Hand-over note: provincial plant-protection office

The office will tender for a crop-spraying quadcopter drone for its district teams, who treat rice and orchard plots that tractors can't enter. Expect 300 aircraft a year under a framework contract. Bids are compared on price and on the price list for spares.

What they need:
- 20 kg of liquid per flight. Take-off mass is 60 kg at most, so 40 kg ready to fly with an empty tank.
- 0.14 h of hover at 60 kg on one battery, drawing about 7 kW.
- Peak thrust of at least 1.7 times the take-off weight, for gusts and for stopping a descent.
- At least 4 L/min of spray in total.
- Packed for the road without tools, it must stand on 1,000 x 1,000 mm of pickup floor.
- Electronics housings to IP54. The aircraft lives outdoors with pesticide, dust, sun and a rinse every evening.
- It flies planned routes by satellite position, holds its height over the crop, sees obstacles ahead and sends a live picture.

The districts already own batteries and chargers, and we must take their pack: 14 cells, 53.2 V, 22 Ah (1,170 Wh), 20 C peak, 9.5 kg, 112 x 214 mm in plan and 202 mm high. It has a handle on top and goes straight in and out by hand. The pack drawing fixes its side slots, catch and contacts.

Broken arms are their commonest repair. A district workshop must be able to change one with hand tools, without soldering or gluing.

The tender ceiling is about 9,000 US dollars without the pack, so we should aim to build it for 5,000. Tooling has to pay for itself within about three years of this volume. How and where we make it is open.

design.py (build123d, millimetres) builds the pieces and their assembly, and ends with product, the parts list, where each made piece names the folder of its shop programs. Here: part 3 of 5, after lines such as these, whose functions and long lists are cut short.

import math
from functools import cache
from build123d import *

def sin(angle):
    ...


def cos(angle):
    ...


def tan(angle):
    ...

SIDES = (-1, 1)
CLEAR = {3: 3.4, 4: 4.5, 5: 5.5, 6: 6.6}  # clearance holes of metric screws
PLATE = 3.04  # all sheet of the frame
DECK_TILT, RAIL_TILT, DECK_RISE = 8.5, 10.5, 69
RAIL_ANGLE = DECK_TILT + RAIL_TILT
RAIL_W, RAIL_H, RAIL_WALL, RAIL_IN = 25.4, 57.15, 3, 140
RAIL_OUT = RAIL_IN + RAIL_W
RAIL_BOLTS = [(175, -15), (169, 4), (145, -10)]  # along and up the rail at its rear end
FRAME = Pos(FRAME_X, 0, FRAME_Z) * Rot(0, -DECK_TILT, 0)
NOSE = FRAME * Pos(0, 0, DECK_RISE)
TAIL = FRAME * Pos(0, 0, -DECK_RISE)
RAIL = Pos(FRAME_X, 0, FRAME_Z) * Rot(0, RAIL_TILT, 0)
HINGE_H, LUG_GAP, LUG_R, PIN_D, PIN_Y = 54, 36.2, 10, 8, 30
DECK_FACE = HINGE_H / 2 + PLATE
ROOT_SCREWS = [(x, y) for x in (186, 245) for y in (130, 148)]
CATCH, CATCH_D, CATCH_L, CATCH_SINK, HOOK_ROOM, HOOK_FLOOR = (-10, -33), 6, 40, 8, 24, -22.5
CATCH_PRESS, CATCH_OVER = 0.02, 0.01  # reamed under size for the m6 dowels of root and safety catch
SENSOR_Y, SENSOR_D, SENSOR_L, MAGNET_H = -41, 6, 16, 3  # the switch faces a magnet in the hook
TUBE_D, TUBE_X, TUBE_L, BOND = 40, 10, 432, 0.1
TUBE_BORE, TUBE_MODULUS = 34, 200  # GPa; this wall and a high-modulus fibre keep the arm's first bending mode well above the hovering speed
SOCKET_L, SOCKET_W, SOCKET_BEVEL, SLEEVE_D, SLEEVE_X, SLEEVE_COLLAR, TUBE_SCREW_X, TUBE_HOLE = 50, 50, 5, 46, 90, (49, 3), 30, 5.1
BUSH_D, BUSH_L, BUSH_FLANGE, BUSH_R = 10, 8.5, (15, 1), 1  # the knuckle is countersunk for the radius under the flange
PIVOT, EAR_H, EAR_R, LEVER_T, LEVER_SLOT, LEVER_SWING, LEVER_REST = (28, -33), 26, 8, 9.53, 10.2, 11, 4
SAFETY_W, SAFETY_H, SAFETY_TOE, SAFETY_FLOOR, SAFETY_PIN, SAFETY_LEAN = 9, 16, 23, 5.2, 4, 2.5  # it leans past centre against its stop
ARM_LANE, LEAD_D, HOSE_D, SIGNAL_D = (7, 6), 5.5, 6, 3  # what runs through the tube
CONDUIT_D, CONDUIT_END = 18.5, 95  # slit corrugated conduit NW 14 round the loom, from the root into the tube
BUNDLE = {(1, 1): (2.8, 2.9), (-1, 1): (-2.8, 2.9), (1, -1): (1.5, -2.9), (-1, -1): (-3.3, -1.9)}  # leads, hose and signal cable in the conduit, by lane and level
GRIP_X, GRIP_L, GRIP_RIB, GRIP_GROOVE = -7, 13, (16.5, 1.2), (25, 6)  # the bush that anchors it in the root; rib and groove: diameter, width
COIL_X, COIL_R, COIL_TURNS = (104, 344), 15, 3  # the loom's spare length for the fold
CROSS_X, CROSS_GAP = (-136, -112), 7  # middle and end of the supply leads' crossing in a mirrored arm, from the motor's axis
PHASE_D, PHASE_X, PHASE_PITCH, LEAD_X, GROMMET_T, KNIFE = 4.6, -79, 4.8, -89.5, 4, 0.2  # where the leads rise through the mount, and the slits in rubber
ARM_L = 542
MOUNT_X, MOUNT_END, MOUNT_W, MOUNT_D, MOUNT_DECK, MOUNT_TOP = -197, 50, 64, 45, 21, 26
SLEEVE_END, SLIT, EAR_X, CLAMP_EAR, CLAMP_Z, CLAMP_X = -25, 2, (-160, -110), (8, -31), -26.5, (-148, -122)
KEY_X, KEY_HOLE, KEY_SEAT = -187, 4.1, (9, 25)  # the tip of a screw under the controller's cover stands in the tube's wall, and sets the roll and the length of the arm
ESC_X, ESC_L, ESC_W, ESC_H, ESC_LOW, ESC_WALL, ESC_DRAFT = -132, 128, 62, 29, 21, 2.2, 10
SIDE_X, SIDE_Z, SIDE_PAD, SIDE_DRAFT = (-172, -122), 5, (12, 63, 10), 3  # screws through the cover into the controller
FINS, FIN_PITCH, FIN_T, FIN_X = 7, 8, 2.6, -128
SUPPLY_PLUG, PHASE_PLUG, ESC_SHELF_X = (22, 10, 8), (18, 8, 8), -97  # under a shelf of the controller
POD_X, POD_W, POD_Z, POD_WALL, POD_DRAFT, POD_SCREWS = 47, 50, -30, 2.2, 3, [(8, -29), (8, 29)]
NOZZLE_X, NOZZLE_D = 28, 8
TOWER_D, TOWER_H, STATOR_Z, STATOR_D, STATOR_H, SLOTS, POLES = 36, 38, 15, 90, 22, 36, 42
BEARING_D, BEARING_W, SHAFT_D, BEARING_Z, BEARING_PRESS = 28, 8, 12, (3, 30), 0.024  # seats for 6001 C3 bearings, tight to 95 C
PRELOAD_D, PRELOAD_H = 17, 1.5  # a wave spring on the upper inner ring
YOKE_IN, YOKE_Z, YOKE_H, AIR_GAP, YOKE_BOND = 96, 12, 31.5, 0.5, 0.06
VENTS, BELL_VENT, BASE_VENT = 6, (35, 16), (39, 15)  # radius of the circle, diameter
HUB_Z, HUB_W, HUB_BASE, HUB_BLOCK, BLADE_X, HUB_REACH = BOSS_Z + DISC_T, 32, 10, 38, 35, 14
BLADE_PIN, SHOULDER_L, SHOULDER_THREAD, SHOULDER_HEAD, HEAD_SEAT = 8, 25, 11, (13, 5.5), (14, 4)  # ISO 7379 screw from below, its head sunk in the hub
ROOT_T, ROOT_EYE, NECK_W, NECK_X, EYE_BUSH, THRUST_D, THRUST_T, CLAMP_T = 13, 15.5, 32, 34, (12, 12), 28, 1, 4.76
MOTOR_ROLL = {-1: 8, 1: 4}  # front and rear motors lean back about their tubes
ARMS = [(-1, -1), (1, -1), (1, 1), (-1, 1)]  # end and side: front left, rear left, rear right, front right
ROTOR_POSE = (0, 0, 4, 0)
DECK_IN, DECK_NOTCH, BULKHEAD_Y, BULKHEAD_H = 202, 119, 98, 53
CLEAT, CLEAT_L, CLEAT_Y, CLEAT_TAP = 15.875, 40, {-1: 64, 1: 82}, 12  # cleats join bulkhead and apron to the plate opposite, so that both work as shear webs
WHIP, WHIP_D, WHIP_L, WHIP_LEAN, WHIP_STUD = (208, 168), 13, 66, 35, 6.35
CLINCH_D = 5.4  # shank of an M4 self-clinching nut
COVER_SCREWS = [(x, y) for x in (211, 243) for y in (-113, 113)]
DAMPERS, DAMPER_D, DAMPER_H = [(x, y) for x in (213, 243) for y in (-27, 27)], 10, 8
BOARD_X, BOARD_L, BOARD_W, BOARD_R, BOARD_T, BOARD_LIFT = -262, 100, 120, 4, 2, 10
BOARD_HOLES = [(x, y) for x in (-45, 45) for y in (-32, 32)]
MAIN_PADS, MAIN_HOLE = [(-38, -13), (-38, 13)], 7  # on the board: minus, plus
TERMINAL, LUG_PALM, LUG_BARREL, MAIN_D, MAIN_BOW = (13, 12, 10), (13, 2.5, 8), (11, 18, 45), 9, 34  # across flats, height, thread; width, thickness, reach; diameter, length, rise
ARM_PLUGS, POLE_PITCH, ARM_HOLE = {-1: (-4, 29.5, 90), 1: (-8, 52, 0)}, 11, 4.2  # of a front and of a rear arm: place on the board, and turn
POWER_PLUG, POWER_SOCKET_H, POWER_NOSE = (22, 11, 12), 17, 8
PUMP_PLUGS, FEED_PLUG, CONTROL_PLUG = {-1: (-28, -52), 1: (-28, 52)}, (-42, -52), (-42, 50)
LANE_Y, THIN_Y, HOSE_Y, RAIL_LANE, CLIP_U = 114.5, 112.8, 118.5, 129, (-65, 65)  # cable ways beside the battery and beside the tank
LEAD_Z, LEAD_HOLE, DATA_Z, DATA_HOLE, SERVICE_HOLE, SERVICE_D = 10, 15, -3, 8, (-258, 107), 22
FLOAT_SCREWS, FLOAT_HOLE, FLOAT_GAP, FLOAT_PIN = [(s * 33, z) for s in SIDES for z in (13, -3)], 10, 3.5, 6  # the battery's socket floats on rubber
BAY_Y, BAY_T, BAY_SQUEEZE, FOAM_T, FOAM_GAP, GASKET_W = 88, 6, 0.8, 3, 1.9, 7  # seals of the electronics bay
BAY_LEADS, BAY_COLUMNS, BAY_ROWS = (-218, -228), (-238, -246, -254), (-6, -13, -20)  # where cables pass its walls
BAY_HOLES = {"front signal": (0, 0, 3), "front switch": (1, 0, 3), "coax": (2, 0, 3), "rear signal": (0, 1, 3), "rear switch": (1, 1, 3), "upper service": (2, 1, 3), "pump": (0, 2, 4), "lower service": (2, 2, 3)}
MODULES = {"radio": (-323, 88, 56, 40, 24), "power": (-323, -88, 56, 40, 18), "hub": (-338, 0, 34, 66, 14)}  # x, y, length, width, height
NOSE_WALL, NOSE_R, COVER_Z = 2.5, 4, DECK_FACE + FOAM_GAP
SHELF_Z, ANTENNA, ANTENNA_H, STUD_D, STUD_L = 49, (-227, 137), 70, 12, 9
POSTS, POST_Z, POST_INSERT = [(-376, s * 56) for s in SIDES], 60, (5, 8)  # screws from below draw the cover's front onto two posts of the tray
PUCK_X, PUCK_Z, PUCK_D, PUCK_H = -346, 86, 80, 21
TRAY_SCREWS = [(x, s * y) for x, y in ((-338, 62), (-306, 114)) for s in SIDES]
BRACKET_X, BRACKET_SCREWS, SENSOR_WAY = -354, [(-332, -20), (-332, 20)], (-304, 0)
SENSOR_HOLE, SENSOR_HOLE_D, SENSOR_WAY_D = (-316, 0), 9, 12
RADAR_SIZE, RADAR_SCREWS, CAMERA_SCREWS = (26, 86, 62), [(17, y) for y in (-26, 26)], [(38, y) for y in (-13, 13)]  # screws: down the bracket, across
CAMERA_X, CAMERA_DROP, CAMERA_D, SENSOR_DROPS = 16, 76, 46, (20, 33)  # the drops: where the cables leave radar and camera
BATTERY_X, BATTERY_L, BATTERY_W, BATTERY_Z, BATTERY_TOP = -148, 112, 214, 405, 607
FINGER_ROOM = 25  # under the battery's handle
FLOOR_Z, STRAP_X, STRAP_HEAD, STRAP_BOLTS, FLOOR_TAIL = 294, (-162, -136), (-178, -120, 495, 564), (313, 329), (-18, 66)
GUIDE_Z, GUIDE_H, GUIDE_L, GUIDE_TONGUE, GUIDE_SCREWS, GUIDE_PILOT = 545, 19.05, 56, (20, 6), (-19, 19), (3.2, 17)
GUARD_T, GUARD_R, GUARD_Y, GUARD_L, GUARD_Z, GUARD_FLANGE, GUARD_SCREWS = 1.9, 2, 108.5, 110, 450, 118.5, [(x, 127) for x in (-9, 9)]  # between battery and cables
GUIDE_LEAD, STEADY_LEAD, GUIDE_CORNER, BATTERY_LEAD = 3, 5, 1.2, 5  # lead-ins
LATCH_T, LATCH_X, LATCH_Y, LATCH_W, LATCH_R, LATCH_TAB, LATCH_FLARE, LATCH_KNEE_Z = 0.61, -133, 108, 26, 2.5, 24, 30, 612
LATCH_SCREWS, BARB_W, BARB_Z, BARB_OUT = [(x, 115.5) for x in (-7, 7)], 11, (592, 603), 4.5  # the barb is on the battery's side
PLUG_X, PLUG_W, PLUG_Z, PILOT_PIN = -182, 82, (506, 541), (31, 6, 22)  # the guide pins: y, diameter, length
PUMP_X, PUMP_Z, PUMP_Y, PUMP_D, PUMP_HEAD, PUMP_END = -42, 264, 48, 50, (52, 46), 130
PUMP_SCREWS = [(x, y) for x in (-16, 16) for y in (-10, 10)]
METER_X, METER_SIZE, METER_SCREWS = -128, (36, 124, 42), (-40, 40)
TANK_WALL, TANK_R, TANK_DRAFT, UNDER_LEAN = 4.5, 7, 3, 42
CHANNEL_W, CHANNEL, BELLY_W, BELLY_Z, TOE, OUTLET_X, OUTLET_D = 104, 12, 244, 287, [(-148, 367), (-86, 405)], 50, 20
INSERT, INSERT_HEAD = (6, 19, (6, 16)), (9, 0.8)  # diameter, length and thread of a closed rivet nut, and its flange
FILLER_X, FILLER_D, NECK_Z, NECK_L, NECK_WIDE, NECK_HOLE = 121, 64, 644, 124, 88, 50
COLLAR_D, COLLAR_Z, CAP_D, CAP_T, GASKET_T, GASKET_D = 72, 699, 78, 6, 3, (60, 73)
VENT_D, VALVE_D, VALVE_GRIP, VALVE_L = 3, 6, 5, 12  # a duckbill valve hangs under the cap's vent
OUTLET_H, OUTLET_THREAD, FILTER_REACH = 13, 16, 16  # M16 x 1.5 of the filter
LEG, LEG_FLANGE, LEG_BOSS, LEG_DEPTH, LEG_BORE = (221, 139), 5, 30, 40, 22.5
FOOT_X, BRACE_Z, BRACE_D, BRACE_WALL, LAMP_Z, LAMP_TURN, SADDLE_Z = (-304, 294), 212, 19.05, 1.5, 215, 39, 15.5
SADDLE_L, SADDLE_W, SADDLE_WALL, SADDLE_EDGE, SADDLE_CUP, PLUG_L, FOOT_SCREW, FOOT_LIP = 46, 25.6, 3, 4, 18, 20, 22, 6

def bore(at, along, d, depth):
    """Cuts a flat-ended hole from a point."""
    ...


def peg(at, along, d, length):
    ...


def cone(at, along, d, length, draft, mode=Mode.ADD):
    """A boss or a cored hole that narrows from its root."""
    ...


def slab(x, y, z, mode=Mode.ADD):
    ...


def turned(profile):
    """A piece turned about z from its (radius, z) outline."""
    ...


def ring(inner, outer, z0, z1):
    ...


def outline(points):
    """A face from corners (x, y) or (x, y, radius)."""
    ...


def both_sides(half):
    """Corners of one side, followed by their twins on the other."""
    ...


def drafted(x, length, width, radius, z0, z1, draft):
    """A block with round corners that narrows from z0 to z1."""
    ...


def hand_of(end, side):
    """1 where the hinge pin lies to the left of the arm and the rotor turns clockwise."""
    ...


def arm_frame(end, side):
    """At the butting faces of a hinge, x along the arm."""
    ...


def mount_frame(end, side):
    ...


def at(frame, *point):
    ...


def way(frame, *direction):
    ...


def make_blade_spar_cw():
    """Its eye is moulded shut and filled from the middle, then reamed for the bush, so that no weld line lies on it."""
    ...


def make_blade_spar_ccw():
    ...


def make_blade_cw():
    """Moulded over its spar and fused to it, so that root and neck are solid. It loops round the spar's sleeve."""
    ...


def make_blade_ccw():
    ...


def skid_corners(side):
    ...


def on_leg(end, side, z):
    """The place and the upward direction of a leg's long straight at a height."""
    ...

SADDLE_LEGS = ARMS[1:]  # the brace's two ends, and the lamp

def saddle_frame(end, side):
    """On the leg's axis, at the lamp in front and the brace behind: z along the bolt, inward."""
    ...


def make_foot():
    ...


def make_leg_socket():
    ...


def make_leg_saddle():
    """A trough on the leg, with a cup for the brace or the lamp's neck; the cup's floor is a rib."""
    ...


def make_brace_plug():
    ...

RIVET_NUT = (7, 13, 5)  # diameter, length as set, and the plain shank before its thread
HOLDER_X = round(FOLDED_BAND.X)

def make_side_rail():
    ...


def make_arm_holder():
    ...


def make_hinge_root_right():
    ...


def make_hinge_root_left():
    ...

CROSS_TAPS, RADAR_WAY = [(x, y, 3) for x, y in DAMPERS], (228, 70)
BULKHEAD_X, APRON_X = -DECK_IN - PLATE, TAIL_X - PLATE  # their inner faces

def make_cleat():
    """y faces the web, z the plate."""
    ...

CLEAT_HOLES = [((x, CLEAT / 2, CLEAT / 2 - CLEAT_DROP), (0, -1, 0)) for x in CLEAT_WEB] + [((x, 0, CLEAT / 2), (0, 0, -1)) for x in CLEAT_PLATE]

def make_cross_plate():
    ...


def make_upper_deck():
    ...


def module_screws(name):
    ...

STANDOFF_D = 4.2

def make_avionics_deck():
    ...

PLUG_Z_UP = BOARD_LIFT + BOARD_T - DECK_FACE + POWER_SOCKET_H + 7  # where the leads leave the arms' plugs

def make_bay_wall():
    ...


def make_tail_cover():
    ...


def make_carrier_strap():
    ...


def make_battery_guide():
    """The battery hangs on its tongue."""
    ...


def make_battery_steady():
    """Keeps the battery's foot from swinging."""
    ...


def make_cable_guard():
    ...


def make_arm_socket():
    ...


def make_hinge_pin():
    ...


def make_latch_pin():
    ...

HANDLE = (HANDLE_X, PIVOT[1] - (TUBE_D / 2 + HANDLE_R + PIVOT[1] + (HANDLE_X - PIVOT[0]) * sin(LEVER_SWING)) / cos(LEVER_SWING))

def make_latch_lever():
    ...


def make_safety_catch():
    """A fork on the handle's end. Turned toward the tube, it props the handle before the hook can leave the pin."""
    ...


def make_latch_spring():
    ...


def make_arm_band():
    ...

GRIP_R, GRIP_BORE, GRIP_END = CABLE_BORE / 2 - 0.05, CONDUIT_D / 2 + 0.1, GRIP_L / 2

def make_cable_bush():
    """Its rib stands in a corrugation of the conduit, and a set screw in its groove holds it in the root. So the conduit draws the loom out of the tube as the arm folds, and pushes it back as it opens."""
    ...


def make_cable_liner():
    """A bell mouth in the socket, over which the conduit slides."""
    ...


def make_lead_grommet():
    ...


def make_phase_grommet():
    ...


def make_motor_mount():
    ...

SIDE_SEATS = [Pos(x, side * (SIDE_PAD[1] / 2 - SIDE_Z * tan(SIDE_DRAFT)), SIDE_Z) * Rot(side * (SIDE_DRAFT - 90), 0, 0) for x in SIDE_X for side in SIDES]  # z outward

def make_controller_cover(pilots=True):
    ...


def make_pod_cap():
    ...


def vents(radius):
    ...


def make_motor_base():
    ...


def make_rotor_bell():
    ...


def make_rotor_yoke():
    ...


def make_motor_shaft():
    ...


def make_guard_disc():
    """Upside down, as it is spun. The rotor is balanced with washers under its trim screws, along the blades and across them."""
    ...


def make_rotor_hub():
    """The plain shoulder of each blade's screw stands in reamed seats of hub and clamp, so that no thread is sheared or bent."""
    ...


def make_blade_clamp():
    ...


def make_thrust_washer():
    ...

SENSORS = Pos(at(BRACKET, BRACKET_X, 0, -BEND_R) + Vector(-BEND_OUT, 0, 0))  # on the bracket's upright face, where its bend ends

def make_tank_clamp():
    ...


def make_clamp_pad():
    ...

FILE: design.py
OUTLET_OUTLINE = [(OUTLET_D / 2 - 0.6, TANK_WALL), (OUTLET_D / 2 - 0.1, TANK_WALL - 0.5), (OUTLET_D / 2 - 0.1, 0), (15.5, 0), (15.5, 0.8 - OUTLET_H), (14.7, -OUTLET_H)]


def make_outlet_boss():
    return turned([(OUTLET_THREAD / 2, TANK_WALL), *OUTLET_OUTLINE, (OUTLET_THREAD / 2, -OUTLET_H)])


def plug_place(end, side):
    """On the board: x along the plug."""
    x, y, turn = ARM_PLUGS[end]
    return Pos(x, side * y, BOARD_T) * Rot(0, 0, side * turn)


def poles(end, side):
    """Plus and minus."""
    return [tuple(at(plug_place(end, side), end * s * POLE_PITCH / 2, 0, 0))[:2] for s in (1, -1)]


def make_distribution_board():
    with BuildPart() as board:
        with BuildSketch():
            RectangleRounded(BOARD_L, BOARD_W, BOARD_R)
            for places, d in ((BOARD_HOLES, 3.2), (MAIN_PADS, MAIN_HOLE), ([p for arm in ARMS for p in poles(*arm)], ARM_HOLE)):
                with Locations(*places):
                    Circle(d / 2, mode=Mode.SUBTRACT)
        extrude(amount=BOARD_T)
    return board.part


# ======================================================================== bought parts
HEX_KEY = {3: 2.5, 4: 3, 5: 4, 6: 5, 8: 6}


def keyed(profile, across_flats, depth):
    with BuildPart() as screw:
        add(turned(profile))
        with BuildSketch(Plane.XY.offset(profile[-1][1])):
            RegularPolygon(across_flats / 2, 6, major_radius=False)
        extrude(amount=-depth, mode=Mode.SUBTRACT)
    return screw.part


def shank(d, length):
    return [(0, -length), (0.38 * d, -length), (d / 2, 0.12 * d - length), (d / 2, 0)]


@cache
def cap_screw(d, length):
    """ISO 4762"""
    r = {3: 5.5, 4: 7, 5: 8.5, 6: 10}[d] / 2
    return keyed([*shank(d, length), (r, 0), (r, 0.9 * d), (0.9 * r, d), (0, d)], HEX_KEY[d], 0.55 * d)


@cache
def button_screw(d, length):
    """ISO 7380"""
    r, high = {3: 5.7, 4: 7.6, 5: 9.5, 8: 14}[d] / 2, 0.55 * d
    return keyed([*shank(d, length), (r, 0), (r, 0.15 * high), (0.86 * r, 0.5 * high), (0.48 * r, high), (0, high)], {3: 2, 4: 2.5, 5: 3, 8: 5}[d], 0.55 * high)


def set_screw(d, length):
    """ISO 4026"""
    return keyed([*shank(d, length), (0, 0)], d / 2, 0.6 * d)


@cache
def tapping_screw(d, length):
    return turned([(0, -length), (0.1 * d, -length), (d / 2, 0.8 * d - length), (d / 2, 0), (0.95 * d, 0), (0.95 * d, 0.48 * d), (0.62 * d, 0.83 * d), (0, 0.83 * d)])


@cache
def nut(d, across_flats, high, collar=0):
    with BuildPart() as piece:
        with BuildSketch():
            RegularPolygon(across_flats / 2, 6, major_radius=False)
        extrude(amount=high)
        if collar:
            cone((0, 0, high), (0, 0, 1), 0.94 * across_flats, collar, 20)
        bore((0, 0, 0), (0, 0, 1), d, high + collar)
    return piece.part


def dowel(d, length):
    return turned([(0, 0), (0.4 * d, 0), (d / 2, 0.1 * d), (d / 2, length - 0.1 * d), (0.4 * d, length), (0, length)])


def e_clip(groove, outer, thick):
    """DIN 6799"""
    with BuildPart() as clip:
        add(ring(groove, outer, 0, thick))
        slab((0, outer), (-0.41 * groove, 0.41 * groove), (0, thick), Mode.SUBTRACT)
    return clip.part


def make_clinch_nut():
    return turned([(2, -0.9), (CLINCH_D / 2, -0.9), (CLINCH_D / 2, 0), (3.95, 0), (3.95, 2), (2, 2)])


def make_tank_insert():
    (d, length, (plain, end)), (flange, thick) = INSERT, INSERT_HEAD
    return turned([(0, -length), (d / 2, -length), (d / 2, 0), (flange / 2, 0), (flange / 2, thick), (2.2, thick), (2.2, -plain), (2, -plain), (2, -end), (0, -end)])


def make_vent_valve():
    with BuildPart() as valve:
        peg((0, 0, 0), (0, 0, -1), VALVE_D + 0.3, VALVE_L)
        for side in SIDES:
            split(bisect_by=Plane((0, side * 0.4, -VALVE_L), z_dir=(0, side * cos(24), -sin(24))), keep=Keep.BOTTOM)
        bore((0, 0, 0), (0, 0, -1), VENT_D + 0.5, VALVE_GRIP + 2)
    return valve.part


def make_rivet_nut():
    d, length, plain = RIVET_NUT
    return turned([(2.5, -length), (d / 2, -length), (d / 2, 0), (2.7, 0), (2.7, -plain), (2.5, -plain)])


def make_cable_clip():
    """z runs from the rail inward, y up."""
    deep = RAIL_IN - RAIL_LANE + 4.5
    with BuildPart() as clip:
        slab((-8, 8), (-27.5, 23), (0, deep))
        slab((-8, 8), (-26.5, 22), (1.5, deep - 1), Mode.SUBTRACT)
        slab((-8, 8), (-10, -8), (2, deep), Mode.SUBTRACT)
    return clip.part


def shoulder_screw(d, length, thread, thread_l, head, high):
    """ISO 7379"""
    r = d / 2 - 0.01
    return keyed([*((u, z - length) for u, z in shank(thread, thread_l)), (r, -length), (r, 0), (head / 2, 0), (head / 2, high - 0.6), (head / 2 - 0.6, high), (0, high)], d / 2, 0.6 * high)


def make_hinge_bush():
    flange, thick = BUSH_FLANGE
    with BuildPart() as bush:
        with BuildSketch(Plane.XZ):
            add(outline([(PIN_D / 2 + 0.01, thick, BUSH_R), (PIN_D / 2 + 0.01, -BUSH_L), (BUSH_D / 2 - 0.3, -BUSH_L), (BUSH_D / 2, 0.5 - BUSH_L), (BUSH_D / 2, 0, BUSH_R), (flange / 2, 0), (flange / 2, thick)]))
        revolve(axis=Axis.Z)
    return bush.part


def make_arm_tube(end, side):
    """The holes for the screws' tips are drilled in one jig, the outer one at the roll of its motor."""
    roll = Rot(side * MOTOR_ROLL[end], 0, 0)
    with BuildPart() as tube:
        peg((TUBE_X, 0, 0), (1, 0, 0), TUBE_D, TUBE_L)
        bore((TUBE_X, 0, 0), (1, 0, 0), TUBE_BORE, TUBE_L)
        bore((TUBE_SCREW_X, 0, -TUBE_D), (0, 0, 1), TUBE_HOLE, 2 * TUBE_D)
        bore((ARM_L + KEY_X, 0, 0), way(roll, 0, 0, 1), KEY_HOLE, TUBE_D)
    return tube.part


def make_stator():
    with BuildPart() as stator:
        with BuildSketch(Plane.XY.offset(STATOR_Z)):
            Circle(STATOR_D / 2)
            with PolarLocations(STATOR_D / 2, SLOTS):
                Rectangle(5, 2, mode=Mode.SUBTRACT)
            Circle(TOWER_D / 2, mode=Mode.SUBTRACT)
            with PolarLocations(25.5, 6):
                Circle(4, mode=Mode.SUBTRACT)
        extrude(amount=STATOR_H)
        add(turned([(32, STATOR_Z), (33.5, STATOR_Z - 2.4), (41, STATOR_Z - 2.4), (42, STATOR_Z), (42, STATOR_Z + STATOR_H), (41, STATOR_Z + STATOR_H + 2.2), (33.5, STATOR_Z + STATOR_H + 2.2), (32, STATOR_Z + STATOR_H)]))
    return stator.part


def make_magnet_ring():
    with BuildPart() as magnets:
        with BuildSketch(Plane.XY.offset(STATOR_Z)):
            Circle(YOKE_IN / 2 - 0.04)
            Circle(STATOR_D / 2 + AIR_GAP, mode=Mode.SUBTRACT)
            with PolarLocations(STATOR_D / 2 + AIR_GAP, POLES):
                Rectangle(3, 0.9, mode=Mode.SUBTRACT)
        extrude(amount=STATOR_H)
    return magnets.part


CONTROLLER = ((-181, -74.5), (-19, 19), (0, 17.6))
ESC_SOCKETS = [Pos(x, 0, SUPPLY_PLUG[2]) * Rot(0, 0, 90) * Rot(180, 0, 0) for x in (LEAD_X, PHASE_X)]


def make_speed_controller():
    """A potted board, with its capacitors on top, four tapped lugs, and two keyed sockets under a shelf; the grommet below keeps their plugs in."""
    with BuildPart() as module:
        slab(*CONTROLLER)
        slab((ESC_SHELF_X, 0), CONTROLLER[1], (0, SUPPLY_PLUG[2]), Mode.SUBTRACT)
        for place, size in zip(ESC_SOCKETS, (SUPPLY_PLUG, PHASE_PLUG)):
            extrude(place * plug_key(size), -POWER_NOSE - 0.5, mode=Mode.SUBTRACT)
        for y in (-12, 0, 12):
            peg((-179, y, 19), (1, 0, 0), 10, 34)
        for x in SIDE_X:
            add(drafted(x, 11, ESC_W - 2 * ESC_WALL - 0.1, 1, 0, SIDE_PAD[2], ESC_DRAFT))
        for seat in SIDE_SEATS:
            bore(seat.position, way(seat, 0, 0, -1), 3, 12)
    return module.part


def make_thermal_pad():
    with BuildPart() as pad:
        slab((FIN_X - 4, -86), (-17, 17), (CONTROLLER[2][1], CONTROLLER[2][1] + 1.5))
    return pad.part


def make_nozzle():
    return turned([(1.2, 13), (1.8, 13), (2.4, 10), (2, 10), (2, 7.5), (NOZZLE_D / 2, 7.5), (NOZZLE_D / 2, 0), (6, 0), (6, -2.5), (3.5, -3), (3.5, -12), (2.5, -15), (0.6, -15), (1.2, -10)])


def stud(outer):
    """A unit on a hollow M12 x 1 stud."""
    return turned([(0, -STUD_L), (STUD_D / 2, -STUD_L), (STUD_D / 2, 0), *outer])


def make_antenna():
    return stud([(20, 0), (20, 6), (17.5, ANTENNA_H - 3), (16.6, ANTENNA_H - 0.9), (14.5, ANTENNA_H), (0, ANTENNA_H)])


def make_compass_puck():
    r = PUCK_D / 2
    return stud([(r, 0), (r, 3), (r - 0.7, PUCK_H - 2), (r - 2.5, PUCK_H), (0, PUCK_H)])


def make_radar():
    deep, wide, high = RADAR_SIZE
    with BuildPart() as radar:
        with BuildSketch(Plane.XZ):
            add(outline([(0, -26), (0, -0.5), (-deep + 1.5, high - 26), (-deep, high - 26), (-deep, -26, 4)]))
        extrude(amount=wide / 2, both=True)
        slab((-deep - 1.5, -deep), (-33, 33), (-21, 26))  # radome
        for drop, y in RADAR_SCREWS:
            bore((0, y, -drop), (-1, 0, 0), 3, 8)
    return radar.part


def make_camera_yoke():
    with BuildPart() as yoke:
        slab((-30, 0), (-28, 28), (-46, -29))
        with BuildSketch(Plane.XZ):
            with Locations((-CAMERA_X, 12 - CAMERA_DROP)):
                SlotCenterToCenter(24, 26, rotation=90)
        extrude(amount=28, both=True)
        slab((-40, 10), (-20.5, 20.5), (-100, -46), Mode.SUBTRACT)
        bore((-CAMERA_X, -26, -CAMERA_DROP), (0, 1, 0), 8.1, 52)
        for drop, y in CAMERA_SCREWS:
            bore((0, y, -drop), (-1, 0, 0), 3, 8)
    return yoke.part


def make_camera_head():
    with BuildPart() as head:
        Sphere(CAMERA_D / 2)
        slab((-30, 30), (-20, 20), (-30, 30), Mode.INTERSECT)
        peg((0, -25.8, 0), (0, 1, 0), 8, 51.6)
        peg((0, 0, 0), (-1, 0, 0), 22, 25)
        bore((-25, 0, 0), (1, 0, 0), 15, 1.5)
        peg((0, 0, 0), (0, 0, -1), 28, 21)
        add(ring(24, 31, -24, -21))
    return head.part

def make_lamp():
    """z runs from the saddle inward, x up."""
    with BuildPart() as lamp:
        peg((0, 0, SADDLE_Z), (0, 0, 1), BRACE_D, SADDLE_CUP + 4)
        with BuildSketch(Plane.XY.offset(SADDLE_Z + SADDLE_CUP + 2)):
            with Locations((-6, 0)):
                RectangleRounded(72, 34, 7)
        extrude(amount=38)
        for x in (-23, 11):
            bore((x, -17, 55), (0, 1, 0), 26, 2)
            bore((x, 17, 55), (0, -1, 0), 26, 2)
            for u, v in vents(8):  # lenses
                peg((x + u, -16, 55 + v), (0, 1, 0), 5, 32)
        peg((14, 0, 72), (0, 0, 1), 14, 12)
        bore((0, 0, SADDLE_Z), (0, 0, 1), 5, 18)
    return lamp.part


def make_battery():
    x0, x1, half, top, grip = BATTERY_X - BATTERY_L / 2, BATTERY_X + BATTERY_L / 2, BATTERY_W / 2, BATTERY_TOP, BATTERY_TOP + 4
    with BuildPart() as pack:
        with BuildSketch(Plane.XY.offset(BATTERY_Z)):
            with Locations((BATTERY_X, 0)):
                RectangleRounded(BATTERY_L, BATTERY_W, 8)
        extrude(amount=top - BATTERY_Z)
        chamfer(pack.faces().sort_by(Axis.Z)[-1].edges(), 2.5)
        chamfer(pack.faces().sort_by(Axis.Z)[0].edges(), BATTERY_LEAD)
        with BuildSketch(Plane.XY.offset(top - 26)):  # seam of the lid
            with Locations((BATTERY_X, 0)):
                Rectangle(BATTERY_L + 2, BATTERY_W + 2)
                RectangleRounded(BATTERY_L - 2, BATTERY_W - 2, 7, mode=Mode.SUBTRACT)
        extrude(amount=1.2, mode=Mode.SUBTRACT)
        slab((x0, BATTERY_X + 14), (-84, 84), (grip - FINGER_ROOM, top), Mode.SUBTRACT)  # the handle's well
        slab((x0 + 22, x0 + 48), (-96, -74), (grip - FINGER_ROOM, top + 9))
        slab((x0 + 22, x0 + 48), (74, 96), (grip - FINGER_ROOM, top + 9))
        slab((x0 + 25, x0 + 45), (-74, 74), (grip, top + 11))  # handle
        slab((x1 - 36, x1 - 12), (-34, 34), (top - 1.5, top), Mode.SUBTRACT)  # charge lights and button
        peg((x1 - 24, -22, top - 1.5), (0, 0, 1), 14, 2.5)
        for y in range(-4, 30, 10):
            peg((x1 - 24, y, top - 1.5), (0, 0, 1), 4, 1)
        with BuildSketch(Plane.YZ.offset(LATCH_X)):  # barb for the latch
            add(outline([(half, BARB_Z[0]), (half + BARB_OUT, BARB_Z[1] - 1.5), (half + BARB_OUT, BARB_Z[1]), (half, BARB_Z[1])]))
        extrude(amount=BARB_W / 2, both=True)
        slab((x0, PLUG_X + 1), (-PLUG_W / 2 - 1, PLUG_W / 2 + 1), (BATTERY_Z, PLUG_Z[1] + 0.5), Mode.SUBTRACT)
        slab((PLUG_X - 18.2, PLUG_X - 3.8), (-3.2, 3.2), (PLUG_Z[1], PLUG_Z[1] + 9), Mode.SUBTRACT)  # data contacts
        for side in SIDES:
            y, d, length = PILOT_PIN
            bore((PLUG_X - 11, side * y, PLUG_Z[1]), (0, 0, 1), d + 0.1, length + 2)
            add(drafted(BATTERY_X, GUIDE_TONGUE[0] + 0.8 + 3 * BATTERY_LEAD, 2 * GUIDE_TONGUE[1] + 3 * BATTERY_LEAD, 1, BATTERY_Z, BATTERY_Z + 1.5 * BATTERY_LEAD / tan(30), 30).moved(Pos(0, side * half, 0)), mode=Mode.SUBTRACT)
            slab((PLUG_X - 18.1, PLUG_X - 3.9), (side * 13 - 1.6, side * 13 + 1.6), (PLUG_Z[1], PLUG_Z[1] + 16), Mode.SUBTRACT)
            slab((BATTERY_X - GUIDE_TONGUE[0] / 2 - 0.4, BATTERY_X + GUIDE_TONGUE[0] / 2 + 0.4), sorted((side * (half - GUIDE_TONGUE[1]), side * half)), (BATTERY_Z, GUIDE_Z + GUIDE_H), Mode.SUBTRACT)
            for x in (-40, -28, 28, 40):  # grooves of the case
                slab((BATTERY_X + x - 3, BATTERY_X + x + 3), sorted((side * (half - 2), side * half)), (BATTERY_Z + 14, top - 44), Mode.SUBTRACT)
    return pack.part


SOCKET_X = FLOAT_GAP - DECK_IN


def make_battery_socket():
    """Two tapered pins draw it into line before the blades and the data contacts meet; three collars take its leads through the bulkhead."""
    back, (y_pin, d, length), top = way(NOSE, -1, 0, 0), PILOT_PIN, PLUG_Z[1]
    with BuildPart() as socket:
        slab((-230, PLUG_X), (-PLUG_W / 2, PLUG_W / 2), PLUG_Z)
        split(bisect_by=Plane(at(NOSE, SOCKET_X, 0, 0), z_dir=-back))
        slab((PLUG_X - 18, PLUG_X - 4), (-3, 3), (top, top + 8))
        peg(at(NOSE, SOCKET_X, 0, DATA_Z), back, DATA_HOLE - 3, FLOAT_GAP + 5)
        for (_, y), side in zip(MAIN_PADS, SIDES):
            slab((PLUG_X - 18, PLUG_X - 4), (y - 1.5, y + 1.5), (top, top + 11))
            add(drafted(PLUG_X - 11, 14, 3, 1, top + 11, top + 14, 8).moved(Pos(0, y, 0)))
            peg((PLUG_X - 11, side * y_pin, top), (0, 0, 1), d, length - 6)
            cone((PLUG_X - 11, side * y_pin, top + length - 6), (0, 0, 1), d, 6, 20)
            peg(at(NOSE, SOCKET_X, y, LEAD_Z), back, LEAD_HOLE - 3, FLOAT_GAP + 5)
        for y, z in FLOAT_SCREWS:
            bore(at(NOSE, SOCKET_X, y, z), -back, 5, 12)
    return socket.part


def plug_key(size, grip=0):
    """Two corners are cut off, so that plus and minus cannot be swapped."""
    x, y = size[0] / 2 - 1.2 + grip, size[1] / 2 - 1.2 + grip
    return outline(both_sides([(-x, y), (x - 2.5, y), (x, y - 2.5)]))


def make_power_socket():
    length, width, _ = POWER_PLUG
    with BuildPart() as socket:
        slab((-length / 2, length / 2), (-width / 2, width / 2), (0, POWER_SOCKET_H))
        extrude(Plane.XY.offset(POWER_SOCKET_H) * plug_key(POWER_PLUG), -POWER_NOSE - 0.5, mode=Mode.SUBTRACT)
        for s in SIDES:
            peg((s * POLE_PITCH / 2, 0, 0), (0, 0, -1), ARM_HOLE - 0.1, BOARD_T + 1.5)
    return socket.part


def keyed_plug(size):
    length, width, high = size
    with BuildPart() as plug:
        slab((-length / 2, length / 2), (-width / 2, width / 2), (0, high))
        chamfer(plug.faces().sort_by(Axis.Z)[-1].edges(), 0.6)
        extrude(plug_key(size, 0.015), -POWER_NOSE)
    return plug.part


def make_main_terminal():
    """Its flats take a spanner while the lug is tightened, which spares the solder."""
    across_flats, high, deep = TERMINAL
    with BuildPart() as terminal:
        with BuildSketch():
            RegularPolygon(across_flats / 2, 6, major_radius=False)
        extrude(amount=high)
        peg((0, 0, 0), (0, 0, -1), MAIN_HOLE - 0.1, BOARD_T + 1.5)
        bore((0, 0, high), (0, 0, -1), 6, deep)
    return terminal.part


LUG_NECK = Pos(LUG_PALM[2], 0, LUG_PALM[1] / 2) * Rot(0, 90 - LUG_BARREL[2], 0)  # z along the barrel


def make_main_lug():
    """Its palm is narrow enough to pass the bulkhead's hole."""
    (wide, thick, reach), (d, length, _) = LUG_PALM, LUG_BARREL
    with BuildPart() as lug:
        with BuildSketch():
            Circle(wide / 2)
            Rectangle(reach + 0.8, wide, align=(Align.MIN, Align.CENTER))
            Circle(3.25, mode=Mode.SUBTRACT)
        extrude(amount=thick)
        with BuildSketch(Plane(LUG_NECK)):
            Ellipse(thick / 2, wide / 2 - 0.2)
        with BuildSketch(Plane(LUG_NECK).offset(7)):
            Circle(d / 2)
        loft()
        peg(at(LUG_NECK, 0, 0, 7), way(LUG_NECK, 0, 0, 1), d, length - 7)
    return lug.part


def make_whip():
    """Hangs from its stud; the knuckle leans it forward."""
    knuckle, along = (0, 0, -10), (-sin(WHIP_LEAN), 0, -cos(WHIP_LEAN))
    with BuildPart() as whip:
        peg((0, 0, 0), (0, 0, 1), WHIP_STUD, 9)
        peg((0, 0, 0), (0, 0, -1), WHIP_D - 1, 10)
        with Locations(knuckle):
            Sphere(WHIP_D / 2 + 0.5)
        cone(knuckle, along, WHIP_D, WHIP_L, 1)
    return whip.part


PORT = {9.5: 15, 6: 12}  # push-in ports by their hose


def make_pump():
    """y runs outward; the inlet points aft."""
    (length, width), high = PUMP_HEAD, FLOOR_Z - PUMP_Z
    with BuildPart() as pump:
        with BuildSketch(Plane.XZ):
            RectangleRounded(length, 2 * high, 6)
        extrude(amount=width / 2, both=True)
        peg((0, 0, 0), (0, 1, 0), PUMP_D, PUMP_END - PUMP_Y)
        chamfer(pump.faces().sort_by(Axis.Y)[-1].edges(), 2)
        peg((-length / 2 - 10, 0, 0), (1, 0, 0), PORT[9.5], length + 20)
        bore((-length / 2 - 10, 0, 0), (1, 0, 0), 6, length + 20)
        for x, y in PUMP_SCREWS:
            for side in SIDES:
                bore((x, y, side * high), (0, 0, -side), 4, 12)
    return pump.part


METER_Z = PUMP_Z - FLOOR_Z


def make_flow_meter():
    length, width, high = METER_SIZE
    with BuildPart() as meter:
        with BuildSketch():
            RectangleRounded(length, width, 5)
        extrude(amount=-high)
        for side in SIDES:
            peg((0, side * PUMP_Y, METER_Z), (1, 0, 0), PORT[9.5], length / 2 + 10)
            for x in (-9, 9):
                peg((x, side * (width / 2 - 2), METER_Z), (0, side, 0), PORT[6], 12)
                bore((x, side * PUMP_Y, METER_Z), (0, side, 0), 4, width / 2)
            bore((-12, side * PUMP_Y, METER_Z), (1, 0, 0), 6, length + 10)
        for y in METER_SCREWS:
            bore((0, y, 0), (0, 0, -1), 4, 12)
    return meter.part


FILTER_Z, FILTER_SEAL = BELLY_Z - OUTLET_H - 1.2, 1.5


def make_outlet_filter():
    with BuildPart() as body:
        add(turned([(5, FILTER_REACH), (OUTLET_THREAD / 2, FILTER_REACH), (OUTLET_THREAD / 2, 0), (13, 0), (13, -24), (10, -28), (0, -28), (0, -24), (10, -22), (10, -4), (5, -2)]))
        for side in SIDES:
            peg((0, side * 10.5, PUMP_Z - FILTER_Z), (0, side, 0), PORT[9.5], 7.5)
        bore((0, -18, PUMP_Z - FILTER_Z), (0, 1, 0), 6, 36)
    return body.part


def make_strainer():
    r, flange = NECK_HOLE / 2 - 0.6, GASKET_D[0] / 2 - 0.4
    return turned([(0, -70), (r - 6, -70), (r, 0), (flange, 0), (flange, 2), (r - 1.2, 2), (r - 7, -68.8), (0, -68.8)])


def module(name):
    x, y, length, width, high = MODULES[name]
    with BuildPart() as case:
        with BuildSketch():
            with Locations((x, y)):
                RectangleRounded(length, width, 4)
        extrude(amount=high)
        chamfer(case.faces().sort_by(Axis.Z)[-1].edges(), 1.2)
        with BuildSketch():
            with Locations((module_screws(name)[0][0], y)):
                SlotOverall(width + 16, 8, rotation=90)
        extrude(amount=2)
        for u, v in module_screws(name):
            bore((u, v, 0), (0, 0, 1), CLEAR[3], 2)
        if name == "radio":
            add(ring(12, 34, high - 4, high).moved(Pos(x, y)), mode=Mode.SUBTRACT)  # fan
    return case.part


def flanged_case(high):
    """A case on a foot that has the dampers' hole pattern."""
    with BuildPart() as case:
        with BuildSketch():
            with Locations((CASE_X, 0)):
                RectangleRounded(42, 64, 5)
        extrude(amount=2)
        slab((CASE_X - 21, CASE_X + 21), (-22, 22), (2, high))
        chamfer(case.faces().sort_by(Axis.Z)[-1].edges(), 1.5)
        for x, y in DAMPERS:
            bore((x, y, 0), (0, 0, 1), CLEAR[3], 2)
    return case.part


CASE_X = sum(x for x, _ in DAMPERS) / len(DAMPERS)


def make_damper():
    return turned([(0, -5), (1.5, -5), (1.5, 0), (DAMPER_D / 2, 0), (DAMPER_D / 2, DAMPER_H), (1.5, DAMPER_H), (1.5, DAMPER_H - 5.5), (0, DAMPER_H - 5.5)])


def make_grommet(d=SERVICE_D, wall=3, lip=2, high=2, plate=PLATE):
    r = d / 2
    return turned([(r - wall, -high), (r + lip, -high), (r + lip, 0), (r - 0.05, 0), (r - 0.05, plate), (r + lip, plate), (r + lip, plate + high), (r - wall, plate + high)])


def make_tray_grommet():
    """Shut, but for the cables of radar and camera."""
    with BuildPart() as grommet:
        add(make_grommet(SENSOR_WAY_D, SENSOR_WAY_D / 2, plate=NOSE_WALL))
        for s in SIDES:
            bore((0, 2 * s, -2), (0, 0, 1), SIGNAL_D, NOSE_WALL + 4)
    return grommet.part


def foam_tape(length, width, thick):
    return Solid.make_box(width, length, thick, Plane((-width / 2, -length / 2, 0)))


# ======================================================================== places
FLIP, ABOUT = Rot(180, 0, 0), Rot(0, 0, 180)
DECKS = {-1: NOSE * ABOUT, 1: TAIL}  # x points outward on both
ARM = [arm_frame(*a) for a in ARMS]
HAND = [hand_of(*a) for a in ARMS]
HINGE = [a if h > 0 else a * FLIP for a, h in zip(ARM, HAND)]  # the pin on +y
MOUNT = [mount_frame(*a) for a in ARMS]
MOTOR = [m * Pos(0, 0, MOUNT_TOP) for m in MOUNT]
HUB = [m * Rot(0, 0, 90 + turn) for m, turn in zip(MOTOR, ROTOR_POSE)]
BLADE = [hub * Rot(0, 0, half) * Pos(BLADE_X, 0, 0) for hub in HUB for half in (0, 180)]
LEGS = [FRAME * Pos(end * LEG[0], side * LEG[1], -end * DECK_RISE - DECK_FACE) * (FLIP if end > 0 else FLIP * ABOUT) for end, side in ARMS]
SADDLES = [saddle_frame(*leg) for leg in SADDLE_LEGS]
LAMP = SADDLES[2] * Rot(0, 0, LAMP_TURN)
WHIPS = [TAIL * Pos(WHIP[0], s * WHIP[1], -DECK_FACE) for s in SIDES]
SAFETY = [h * Pos(*HANDLE, (LEVER_SLOT - LEVER_T) / 2) * Rot(0, 0, SAFETY_LEAN) for h in HINGE]
FLOATS = [NOSE * Pos(-DECK_IN, y, z) * Rot(0, -90, 0) for y, z in FLOAT_SCREWS]
BOARD = NOSE * Pos(BOARD_X, 0, BOARD_LIFT - DECK_FACE)
PLUGS = [BOARD * plug_place(end, side) * Rot(0, 0, 90 - 90 * end) for end, side in ARMS]
TERMINALS = [BOARD * Pos(x, y, BOARD_T + TERMINAL[1]) for x, y in MAIN_PADS]  # on their tops
CLEATS = [FRAME * Plane((x - CLEAT / 2, side * CLEAT_Y[end], -end * (DECK_RISE + (HINGE_H - CLEAT) / 2)), (0, end, 0), (0, 0, -end)).location for end, x in zip(SIDES, (BULKHEAD_X, APRON_X)) for side in SIDES]
GUARDS = [Plane((BATTERY_X, side * GUARD_Y, GUIDE_Z), (0, 0, 1), (0, side, 0)).location for side in SIDES]
CAP = Pos(FILLER_X, 0, COLLAR_Z) * Rot(0, 0, 12)
MASTS = [Pos(at(NOSE, ANTENNA[0], s * ANTENNA[1], SHELF_Z)) for s in SIDES] + [NOSE * Pos(PUCK_X, 0, PUCK_Z)]
CAMERA = SENSORS * Pos(-CAMERA_X, 0, -CAMERA_DROP)
FLIGHT = DECKS[-1] * Pos(0, 0, DECK_FACE + DAMPER_H)
PUMPS = [Pos(PUMP_X, -PUMP_Y, PUMP_Z) * FLIP, Pos(PUMP_X, PUMP_Y, PUMP_Z)]
FRONT_BOLTS = [(side, -u, -w) for side in SIDES for u, w in RAIL_BOLTS]
RAIL_PLACES = FRONT_BOLTS + [(side, u, w) for side in SIDES for u, w in RAIL_BOLTS]


def toward(side):
    """Turns z to one side of the aircraft."""
    return Rot(-90 * side, 0, 0)


def foot_place(end, side):
    a, b = skid_corners(side)[3:5] if end < 0 else skid_corners(side)[7:9]
    return Plane(a + (b - a) * ((FOOT_X[end > 0] - a.X) / (b.X - a.X)), b - a, (0, 0, 1)).location


FEET = [foot_place(*a) for a in ARMS]
HOLDERS = [FRAME * Plane((end * HOLDER_X, side * RAIL_OUT, -end * HOLDER_X * tan(RAIL_ANGLE)), (0, side, 0), (-end * side, 0, 0)).location for end, side in ARMS]
CLINCHED = [NOSE * Pos(-x, y, HINGE_H / 2) * FLIP for x, y in COVER_SCREWS] + [NOSE * Pos(x, y, -HINGE_H / 2) for x, y in TRAY_SCREWS]


# ======================================================================== cables and hoses
def cable(d, finish, *corners):
    """Straights between corners (body, point), joined by bends of three diameters' radius."""
    points = [Vector(p) for _, p in corners]
    ways = [(b - a).normalized() for a, b in zip(points, points[1:])]
    through = [(corners[0][0], points[0], ways[0])]
    for (body, _), p, a, b in zip(corners[1:], points[1:], ways, ways[1:]):
        lead = 3.02 * d * tan(a.get_angle(b) / 2)
        through += [(body, p - a * lead, a), (body, p + b * lead, b)] if lead > 0.5 else [(body, p, b)]
    through.append((corners[-1][0], points[-1], ways[-1]))
    kept = [q for q, after in zip(through, through[1:]) if (q[1] - after[1]).length > 0.5] + through[-1:]
    return {"d": d, "finish": finish, "through": [[body, [round(v, 2) for v in p], [round(v, 4) for v in w]] for body, p, w in kept]}


def on(frame, *points):
    return [("frame", at(frame, *p)) for p in points]


def world(*points):
    return on(Pos(), *points)


def from_board(x, y, z):
    """Up from a pad or plug to a height over the deck."""
    return on(NOSE, (BOARD_X + x, y, BOARD_LIFT + BOARD_T - DECK_FACE), (BOARD_X + x, y, z))


def to_module(name, x, y, z):
    """Down from a height into a socket."""
    u, v, _, _, high = MODULES[name]
    return on(NOSE, (u + x, v + y, z), (u + x, v + y, high - HINGE_H / 2))


def into_bay(name, side, hub=True):
    """Through a hole of the bay's wall, up between the supply leads and forward, and on to the hub."""
    column, row, _ = BAY_HOLES[name]
    x, y, z, top = BAY_COLUMNS[column], side * (75 - 4.5 * row), BAY_ROWS[row], 22 - 4 * column
    corners = on(NOSE, (x, side * (BAY_Y + 7), z), (x, y, z), (x, y, top), (-284, y, top))
    return corners + hub * to_module("hub", 10 * column - 10, side * (28 - 8 * row), top)


def aft(side, y, z, w, z_tail):
    """From the nose, behind the cable guard and along the rail to the tail."""
    return on(NOSE, (-185, side * max(y, THIN_Y), z)) + on(RAIL, (-132, side * max(y, THIN_Y), w), (-92, side * RAIL_LANE, w), (128, side * RAIL_LANE, w)) + on(TAIL, (170, side * y, z_tail))


def from_tail(name, side, y, z, w, z_tail):
    """Forward along the rail, as far as a hole of the bay's wall."""
    column, row, _ = BAY_HOLES[name]
    return aft(side, y, z, w, z_tail)[::-1] + on(NOSE, (-200, side * THIN_Y, z), (-220, side * y, z), (BAY_COLUMNS[column], side * y, BAY_ROWS[row]))


def through_arm(k, lane, level, *end):
    """Through hinge and tube; lane is 1 on the pin's side, level 1 above. The four lines cross the hinge in the conduit, and are tied to it at both ends."""
    (u, w), y, z, steps = BUNDLE[lane, level], ARM_LANE[0] * lane * HAND[k], ARM_LANE[1] * level, 6 * COIL_TURNS
    u, start, pitch = u * HAND[k], math.degrees(math.atan2(z, y)), (COIL_X[1] - COIL_X[0]) / steps
    coil = [at(ARM[k], COIL_X[0] + pitch * i, COIL_R * cos(start + 60 * i), COIL_R * sin(start + 60 * i)) for i in range(1, steps)]
    inside = (at(ARM[k], TUBE_X, u, w), at(ARM[k], COIL_X[0], u, w), *coil, *(at(MOUNT[k], *p) for p in ((COIL_X[1] - ARM_L, y, z), (EAR_X[0], y, z), *end)))
    return on(ARM[k], (-21 - 2.5 * lane, u, w), (0, u, w)) + [(f"arm {k + 1}", p) for p in inside]


def to_controller(k, lane):
    """Plus, in lane 1, ends at the cut corners of the controller's plug. The controller is not mirrored with its arm, so in a mirrored arm plus crosses over minus."""
    y, up = lane * ARM_LANE[0], ARM_LANE[1]
    crossing = [(CROSS_X[0], 0, up + lane * CROSS_GAP / 2), (CROSS_X[1], y, up)] if HAND[k] < 0 else []
    return [*crossing, (LEAD_X, y, up), (LEAD_X, y, MOUNT_TOP)]


def arm_cables(k):
    (end, side), body = ARMS[k], f"arm {k + 1}"
    pin_side, up, z = ARM_LANE[0] * HAND[k], ARM_LANE[1], PLUG_Z_UP
    lines = [cable(CONDUIT_D, "black plastic", *on(ARM[k], (GRIP_X - GRIP_END, 0, 0), (0, 0, 0)), *((body, at(ARM[k], x, 0, 0)) for x in (TUBE_X, CONDUIT_END)))]
    for lane, (x, y), colour, way_out, high in zip((1, -1), poles(end, side), ("red", "black"), BAY_LEADS, (13, 19.5)):
        x += BOARD_X
        if end < 0:
            start = on(NOSE, (x + POWER_PLUG[1] / 2, y, z), (way_out, y, z), (way_out, side * 104, z))
        else:
            start = on(NOSE, (x, y + side * POWER_PLUG[1] / 2, z), (x, side * LANE_Y, z), (x + 34, side * LANE_Y, high)) + aft(side, LANE_Y, high - 3, high - 2.5, high - 6.5) + on(TAIL, (214 - 7 * lane, side * LANE_Y, high - 6.5))
        lines.append(cable(LEAD_D, f"{colour} rubber", *start, *through_arm(k, lane, 1, *to_controller(k, lane))))
    if end < 0:
        start = on(NOSE, (-223, side * 124, -6), (BAY_COLUMNS[0], side * 102, -6)) + into_bay("front signal", side)
    else:
        start = on(TAIL, (221, side * 109.5, -6)) + from_tail("rear signal", side, 109.5, -9.5, 3, -6) + into_bay("rear signal", side)
    lines.append(cable(SIGNAL_D, "grey rubber", *start[::-1], *through_arm(k, -1, -1, (-112, -pin_side, -up), (LEAD_X, 0, -up), (LEAD_X, 0, MOUNT_TOP))))
    for y, colour in zip((-PHASE_PITCH, 0, PHASE_PITCH), ("blue", "yellow", "orange")):
        lines.append(cable(PHASE_D, f"{colour} rubber", *((body, at(MOUNT[k], x, y, z)) for x, z in ((PHASE_X, MOUNT_TOP), (PHASE_X, 10), (-BASE_VENT[0], 10), (-BASE_VENT[0], MOUNT_TOP + STATOR_Z - 2.4)))))
    x = METER_X + 9 * end
    hose = world((x, side * (METER_SIZE[1] / 2 + 10), PUMP_Z), (x, side * 152, PUMP_Z))
    if end < 0:
        hose += world((-128, side * 150, 405), (-132, side * (HOSE_Y + 2), 440), (-150, side * (HOSE_Y + 2), 494)) + on(NOSE, (-178, side * HOSE_Y, -8), (-212, side * HOSE_Y, -6))
    else:
        hose += world((-112, side * 150, 372), (-20, side * 140, 436), (60, side * (RAIL_LANE + 6), 428), (120, side * (RAIL_LANE + 6), 432)) + on(TAIL, (170, side * HOSE_Y, -6), (212, side * HOSE_Y, -6))
    lines.append(cable(HOSE_D, "black plastic", *hose, *through_arm(k, 1, -1, (-100, pin_side, -up), (-40, 0, 0), (NOZZLE_X, 0, 4), (NOZZLE_X, 0, POD_Z + 13))))
    switch = on(HINGE[k], (-HOOK_ROOM - SENSOR_L, SENSOR_Y, 0), (-HOOK_ROOM - SENSOR_L - 5, SENSOR_Y, 0))
    if end < 0:
        switch += on(NOSE, (-231, side * 116, 0), (BAY_COLUMNS[1], side * 102, -6)) + into_bay("front switch", side)
    else:
        switch += on(TAIL, (228, side * 113, -12), (205, side * 113, -12)) + from_tail("rear switch", side, 113, -13, -1, -12) + into_bay("rear switch", side)
    return lines + [cable(SIGNAL_D, "grey rubber", *switch)]


def up_service(name, side):
    """Up through a grommet of the avionics deck and into the bay."""
    (x, y), z = (-261, 110) if name == "upper service" else (BAY_COLUMNS[2], 108), BAY_ROWS[BAY_HOLES[name][1]]
    return on(NOSE, (x, side * y, -52), (x, side * y, z), *([(BAY_COLUMNS[2], side * 98, z)] if name == "upper service" else [])) + into_bay(name, side)


def body_cables():
    flight, lines = DECK_FACE + DAMPER_H + 10, []
    for terminal, (_, y), colour in zip(TERMINALS, MAIN_PADS, ("black", "red")):  # fine-stranded, and bowed so that the socket can float
        lines.append(cable(MAIN_D, f"{colour} rubber", *on(terminal * LUG_NECK, (0, 0, LUG_BARREL[1]), (0, 0, LUG_BARREL[1] + MAIN_BOW)), *on(NOSE, (-DECK_IN - 15, y, LEAD_Z), (-DECK_IN - 5, y, LEAD_Z))))
    for side, whip, mast in zip(SIDES, WHIPS, MASTS):
        lines.append(cable(9.5, "black plastic", *world((OUTLET_X, side * 18, PUMP_Z), (OUTLET_X, side * PUMP_Y, PUMP_Z), (PUMP_X + PUMP_HEAD[0] / 2 + 10, side * PUMP_Y, PUMP_Z))))
        lines.append(cable(9.5, "black plastic", *world((PUMP_X - PUMP_HEAD[0] / 2 - 10, side * PUMP_Y, PUMP_Z), (METER_X + METER_SIZE[0] / 2 + 10, side * PUMP_Y, PUMP_Z))))
        lines.append(cable(4, "black rubber", *world((PUMP_X + PUMP_D / 2, side * 120, PUMP_Z), (14, side * 122, PUMP_Z), (70, side * 128, 318), (118, side * RAIL_LANE, 402)), *on(RAIL, (112, side * RAIL_LANE, -18)),
                           *from_tail("pump", side, 109.5, -20.3, -18, 0)[2:], *into_bay("pump", side, False)[:-1], *from_board(*PUMP_PLUGS[side], 22)[::-1]))
        lines.append(cable(2.5, "black rubber", *on(mast, (0, 0, -STUD_L), (0, 0, -STUD_L - 8)), *on(NOSE, (ANTENNA[0] - 1, side * 110, DECK_FACE + 2.2), (ANTENNA[0], side * 70, flight), (ANTENNA[0], side * 22, flight))))
        lines.append(cable(3, "black rubber", *on(whip, (0, 0, 9), (0, 0, 19.3)), *on(TAIL, (WHIP[0] - 2, side * 140, -14), (WHIP[0] - 4, side * 113, -17)), *from_tail("coax", side, 113, -16.5, -5, -17)[:-1],
                           *on(NOSE, (-232, side * 117, -16.5), (BAY_COLUMNS[2], side * 117, BAY_ROWS[0])), *into_bay("coax", side, False),
                           *(on(NOSE, (-314, -70, 32), (-314, 40, 32)) if side < 0 else []), *to_module("radio", 20, 8 * side, 14 if side > 0 else 30)))
    lines += [
        cable(3, "black rubber", *on(LAMP, (14, 0, 84), (14, 0, 95), (52, 0, 92)), *[("frame", on_leg(-1, 1, z)[0] - Vector(0, 17, 0)) for z in (300, 375)], *up_service("upper service", 1)),
        cable(4, "red rubber", *from_board(*FEED_PLUG, 8), *to_module("power", 19, 0, 8)),
        cable(4, "black rubber", *to_module("power", -22, 8, 28)[::-1], *to_module("hub", -10, -12, 28)),
        cable(4, "black rubber", *to_module("radio", -22, -8, 28)[::-1], *to_module("hub", -10, 12, 28)),
        cable(4, "white rubber", *on(NOSE, (-CASE_X - 21, 0, flight), (-300, 0, flight)), *to_module("hub", 0, 0, 34)),
        cable(3, "white rubber", *from_board(*CONTROL_PLUG, 9), *to_module("hub", 10, 4, 9)),
        cable(3, "grey rubber", *on(NOSE, (-DECK_IN - 5, 0, DATA_Z), (-236, 0, DATA_Z), (-262, 0, 14)), *to_module("hub", 10, -4, 14)),
        cable(3, "black rubber", *on(NOSE, (PUCK_X, 0, PUCK_Z - STUD_L), (PUCK_X, 0, 56), (-280, -14, flight), (-CASE_X - 21, -14, flight))),
        cable(3, "grey rubber", *world((METER_X - METER_SIZE[0] / 2, -30, 280), (-182, -30, 280), (-215, -80, 380)), *up_service("upper service", -1)),
        cable(3, "grey rubber", *world((OUTLET_X - 13, 0, 252), (-90, 0, 240), (-176, -20, 244), (-200, -86, 380)), *up_service("lower service", -1)),
        cable(3, "grey rubber", *on(TAIL, (CASE_X, 22, -DECK_FACE - 12), (*RADAR_WAY, -DECK_FACE - 12), (*RADAR_WAY, -21), (195, 113, -21)), *from_tail("lower service", 1, 113, -24, -24, -21), *into_bay("lower service", 1))]
    x = SENSOR_WAY[0]
    for y, drop in zip((-2, 2), SENSOR_DROPS):  # radar and camera
        lines.append(cable(3, "black rubber", *on(SENSORS, (0, y, -drop), (20, y, -drop)), *on(NOSE, (x, y, -88), (x, y, -50), (SENSOR_HOLE[0], y, -40), (SENSOR_HOLE[0], y, 4)), *to_module("hub", 0, 4 * y, 4)))
    return lines


if __name__ == "__main__":
    root_left, root_right, rail = make_hinge_root_left(), make_hinge_root_right(), make_side_rail()
    socket, pin, clip, bush, lever, spring, band = make_arm_socket(), make_hinge_pin(), e_clip(7, 14, 0.9), make_hinge_bush(), make_latch_lever(), make_latch_spring(), make_arm_band()
    mount, controller, pad, controller_cover, pod, nozzle = make_motor_mount(), make_speed_controller(), make_thermal_pad(), make_controller_cover(), make_pod_cap(), make_nozzle()
    base, stator, magnets, yoke, bell, shaft = make_motor_base(), make_stator(), make_magnet_ring(), make_rotor_yoke(), make_rotor_bell(), make_motor_shaft()
    disc, hub, clamp, blade_bolt, blade_cw, blade_ccw = make_guard_disc(), make_rotor_hub(), make_blade_clamp(), shoulder_screw(BLADE_PIN, SHOULDER_L, 6, SHOULDER_THREAD, *SHOULDER_HEAD), make_blade_cw(), make_blade_ccw()
    spar_cw, spar_ccw = make_blade_spar_cw(), make_blade_spar_ccw()
    leg_socket, saddle, foot, plug, cable_bush = make_leg_socket(), make_leg_saddle(), make_foot(), make_brace_plug(), make_cable_bush()
    strap, guide, tank_clamp, pump, antenna, damper, grommet = make_carrier_strap(), make_battery_guide(), make_tank_clamp(), make_pump(), make_antenna(), make_damper(), make_grommet()
    inner_ring, outer_ring, washer, washer6, thrust = ring(SHAFT_D, 17.1, 0, BEARING_W), ring(17.7, BEARING_D, 0, BEARING_W), ring(8.4, 16, 0, 1.6), ring(6.4, 12, 0, 1.6), make_thrust_washer()
    catch, pivot, standoff, rivet_nut = dowel(CATCH_D + CATCH_OVER, CATCH_L), make_latch_pin(), ring(3, STANDOFF_D, 0, BOARD_LIFT), make_rivet_nut()
    switch, magnet = Solid.make_cylinder(SENSOR_D / 2, SENSOR_L), Solid.make_cylinder(SENSOR_D / 2, MAGNET_H)

    holder, steady, lead_grommet, phase_grommet = make_arm_holder(), make_battery_steady(), make_lead_grommet(), make_phase_grommet()
    latch_clip, clinch, insert, cable_clip = e_clip(5, 11, 0.7), make_clinch_nut(), make_tank_insert(), make_cable_clip()
    safety, safety_pin, safety_washer, liner, clamp_pad, whip = make_safety_catch(), dowel(SAFETY_PIN, SAFETY_H), ring(4.3, 9, 0, 0.5), make_cable_liner(), make_clamp_pad(), make_whip()
    preload, eye_bush, bay_wall, power_socket, arm_plug = ring(SHAFT_D + 0.4, PRELOAD_D, 0, PRELOAD_H), ring(BLADE_PIN + 0.05, EYE_BUSH[0], -EYE_BUSH[1] / 2, EYE_BUSH[1] / 2), make_bay_wall(), make_power_socket(), keyed_plug(POWER_PLUG)
    float_bush, float_screw, tray_seal, whip_nut = make_grommet(FLOAT_HOLE, (FLOAT_HOLE - FLOAT_PIN) / 2, 1.5, FLOAT_GAP), shoulder_screw(FLOAT_PIN, PLATE + 2 * FLOAT_GAP, 5, 9, 10, 4.5), foam_tape(73, 5, 2), nut(WHIP_STUD, 8, 2.4)
    cleat, guard, terminal, lug, supply_plug, phase_plug = make_cleat(), make_cable_guard(), make_main_terminal(), make_main_lug(), keyed_plug(SUPPLY_PLUG), keyed_plug(PHASE_PLUG)
    nut4, nut5, nut6, grub, cover_insert = nut(4, 7, 3.2, 1.8), nut(5, 8, 4.7, 1.5), nut(6, 10, 5.2, 1.8), set_screw(5, 12), ring(4, POST_INSERT[0], -POST_INSERT[1], 0)
    along_x, top = Rot(0, 90, 0), HINGE_H / 2
    assembly = Compound(children=[
        *[RAIL * Pos(0, side * (RAIL_IN + RAIL_W / 2), 0) * Rot(0, 90 - 90 * side, 0) * rail for side in SIDES],  # Side rail
        *[place * root_left for place in (NOSE * Rot(0, 180, 0), TAIL)],  # Hinge root left
        *[place * root_right for place in (TAIL, NOSE * Rot(0, 180, 0))],  # Hinge root right
        TAIL * Pos(0, 0, -DECK_FACE) * make_cross_plate(),  # Cross plate-1
        NOSE * Pos(0, 0, top) * make_upper_deck(),  # Upper deck-1
        NOSE * Pos(0, 0, -DECK_FACE) * make_avionics_deck(),  # Avionics deck-1
        TAIL * Pos(0, 0, top) * make_tail_cover(),  # Tail cover-1
        *[FRAME * Pos(end * x, side * y, DECK_FACE - end * DECK_RISE) * button_screw(5, 12) for end, side in ARMS for x, y in ROOT_SCREWS],  # Plate screw, thread lock
        *[place * cleat for place in CLEATS],  # Cleat
        *[place * Plane(Vector(spot) - Vector(along) * PLATE, z_dir=-Vector(along)).location * button_screw(5, 12) for place in CLEATS for spot, along in CLEAT_HOLES],  # Cleat screw, thread lock
        *[RAIL * Pos(u, side * RAIL_OUT, w) * toward(side) * button_screw(5, 35) for side, u, w in RAIL_PLACES],  # Rail bolt
        *[RAIL * Pos(u, side * (RAIL_IN - PLATE * (u < 0)), w) * toward(-side) * nut5 for side, u, w in RAIL_PLACES],  # Rail nut
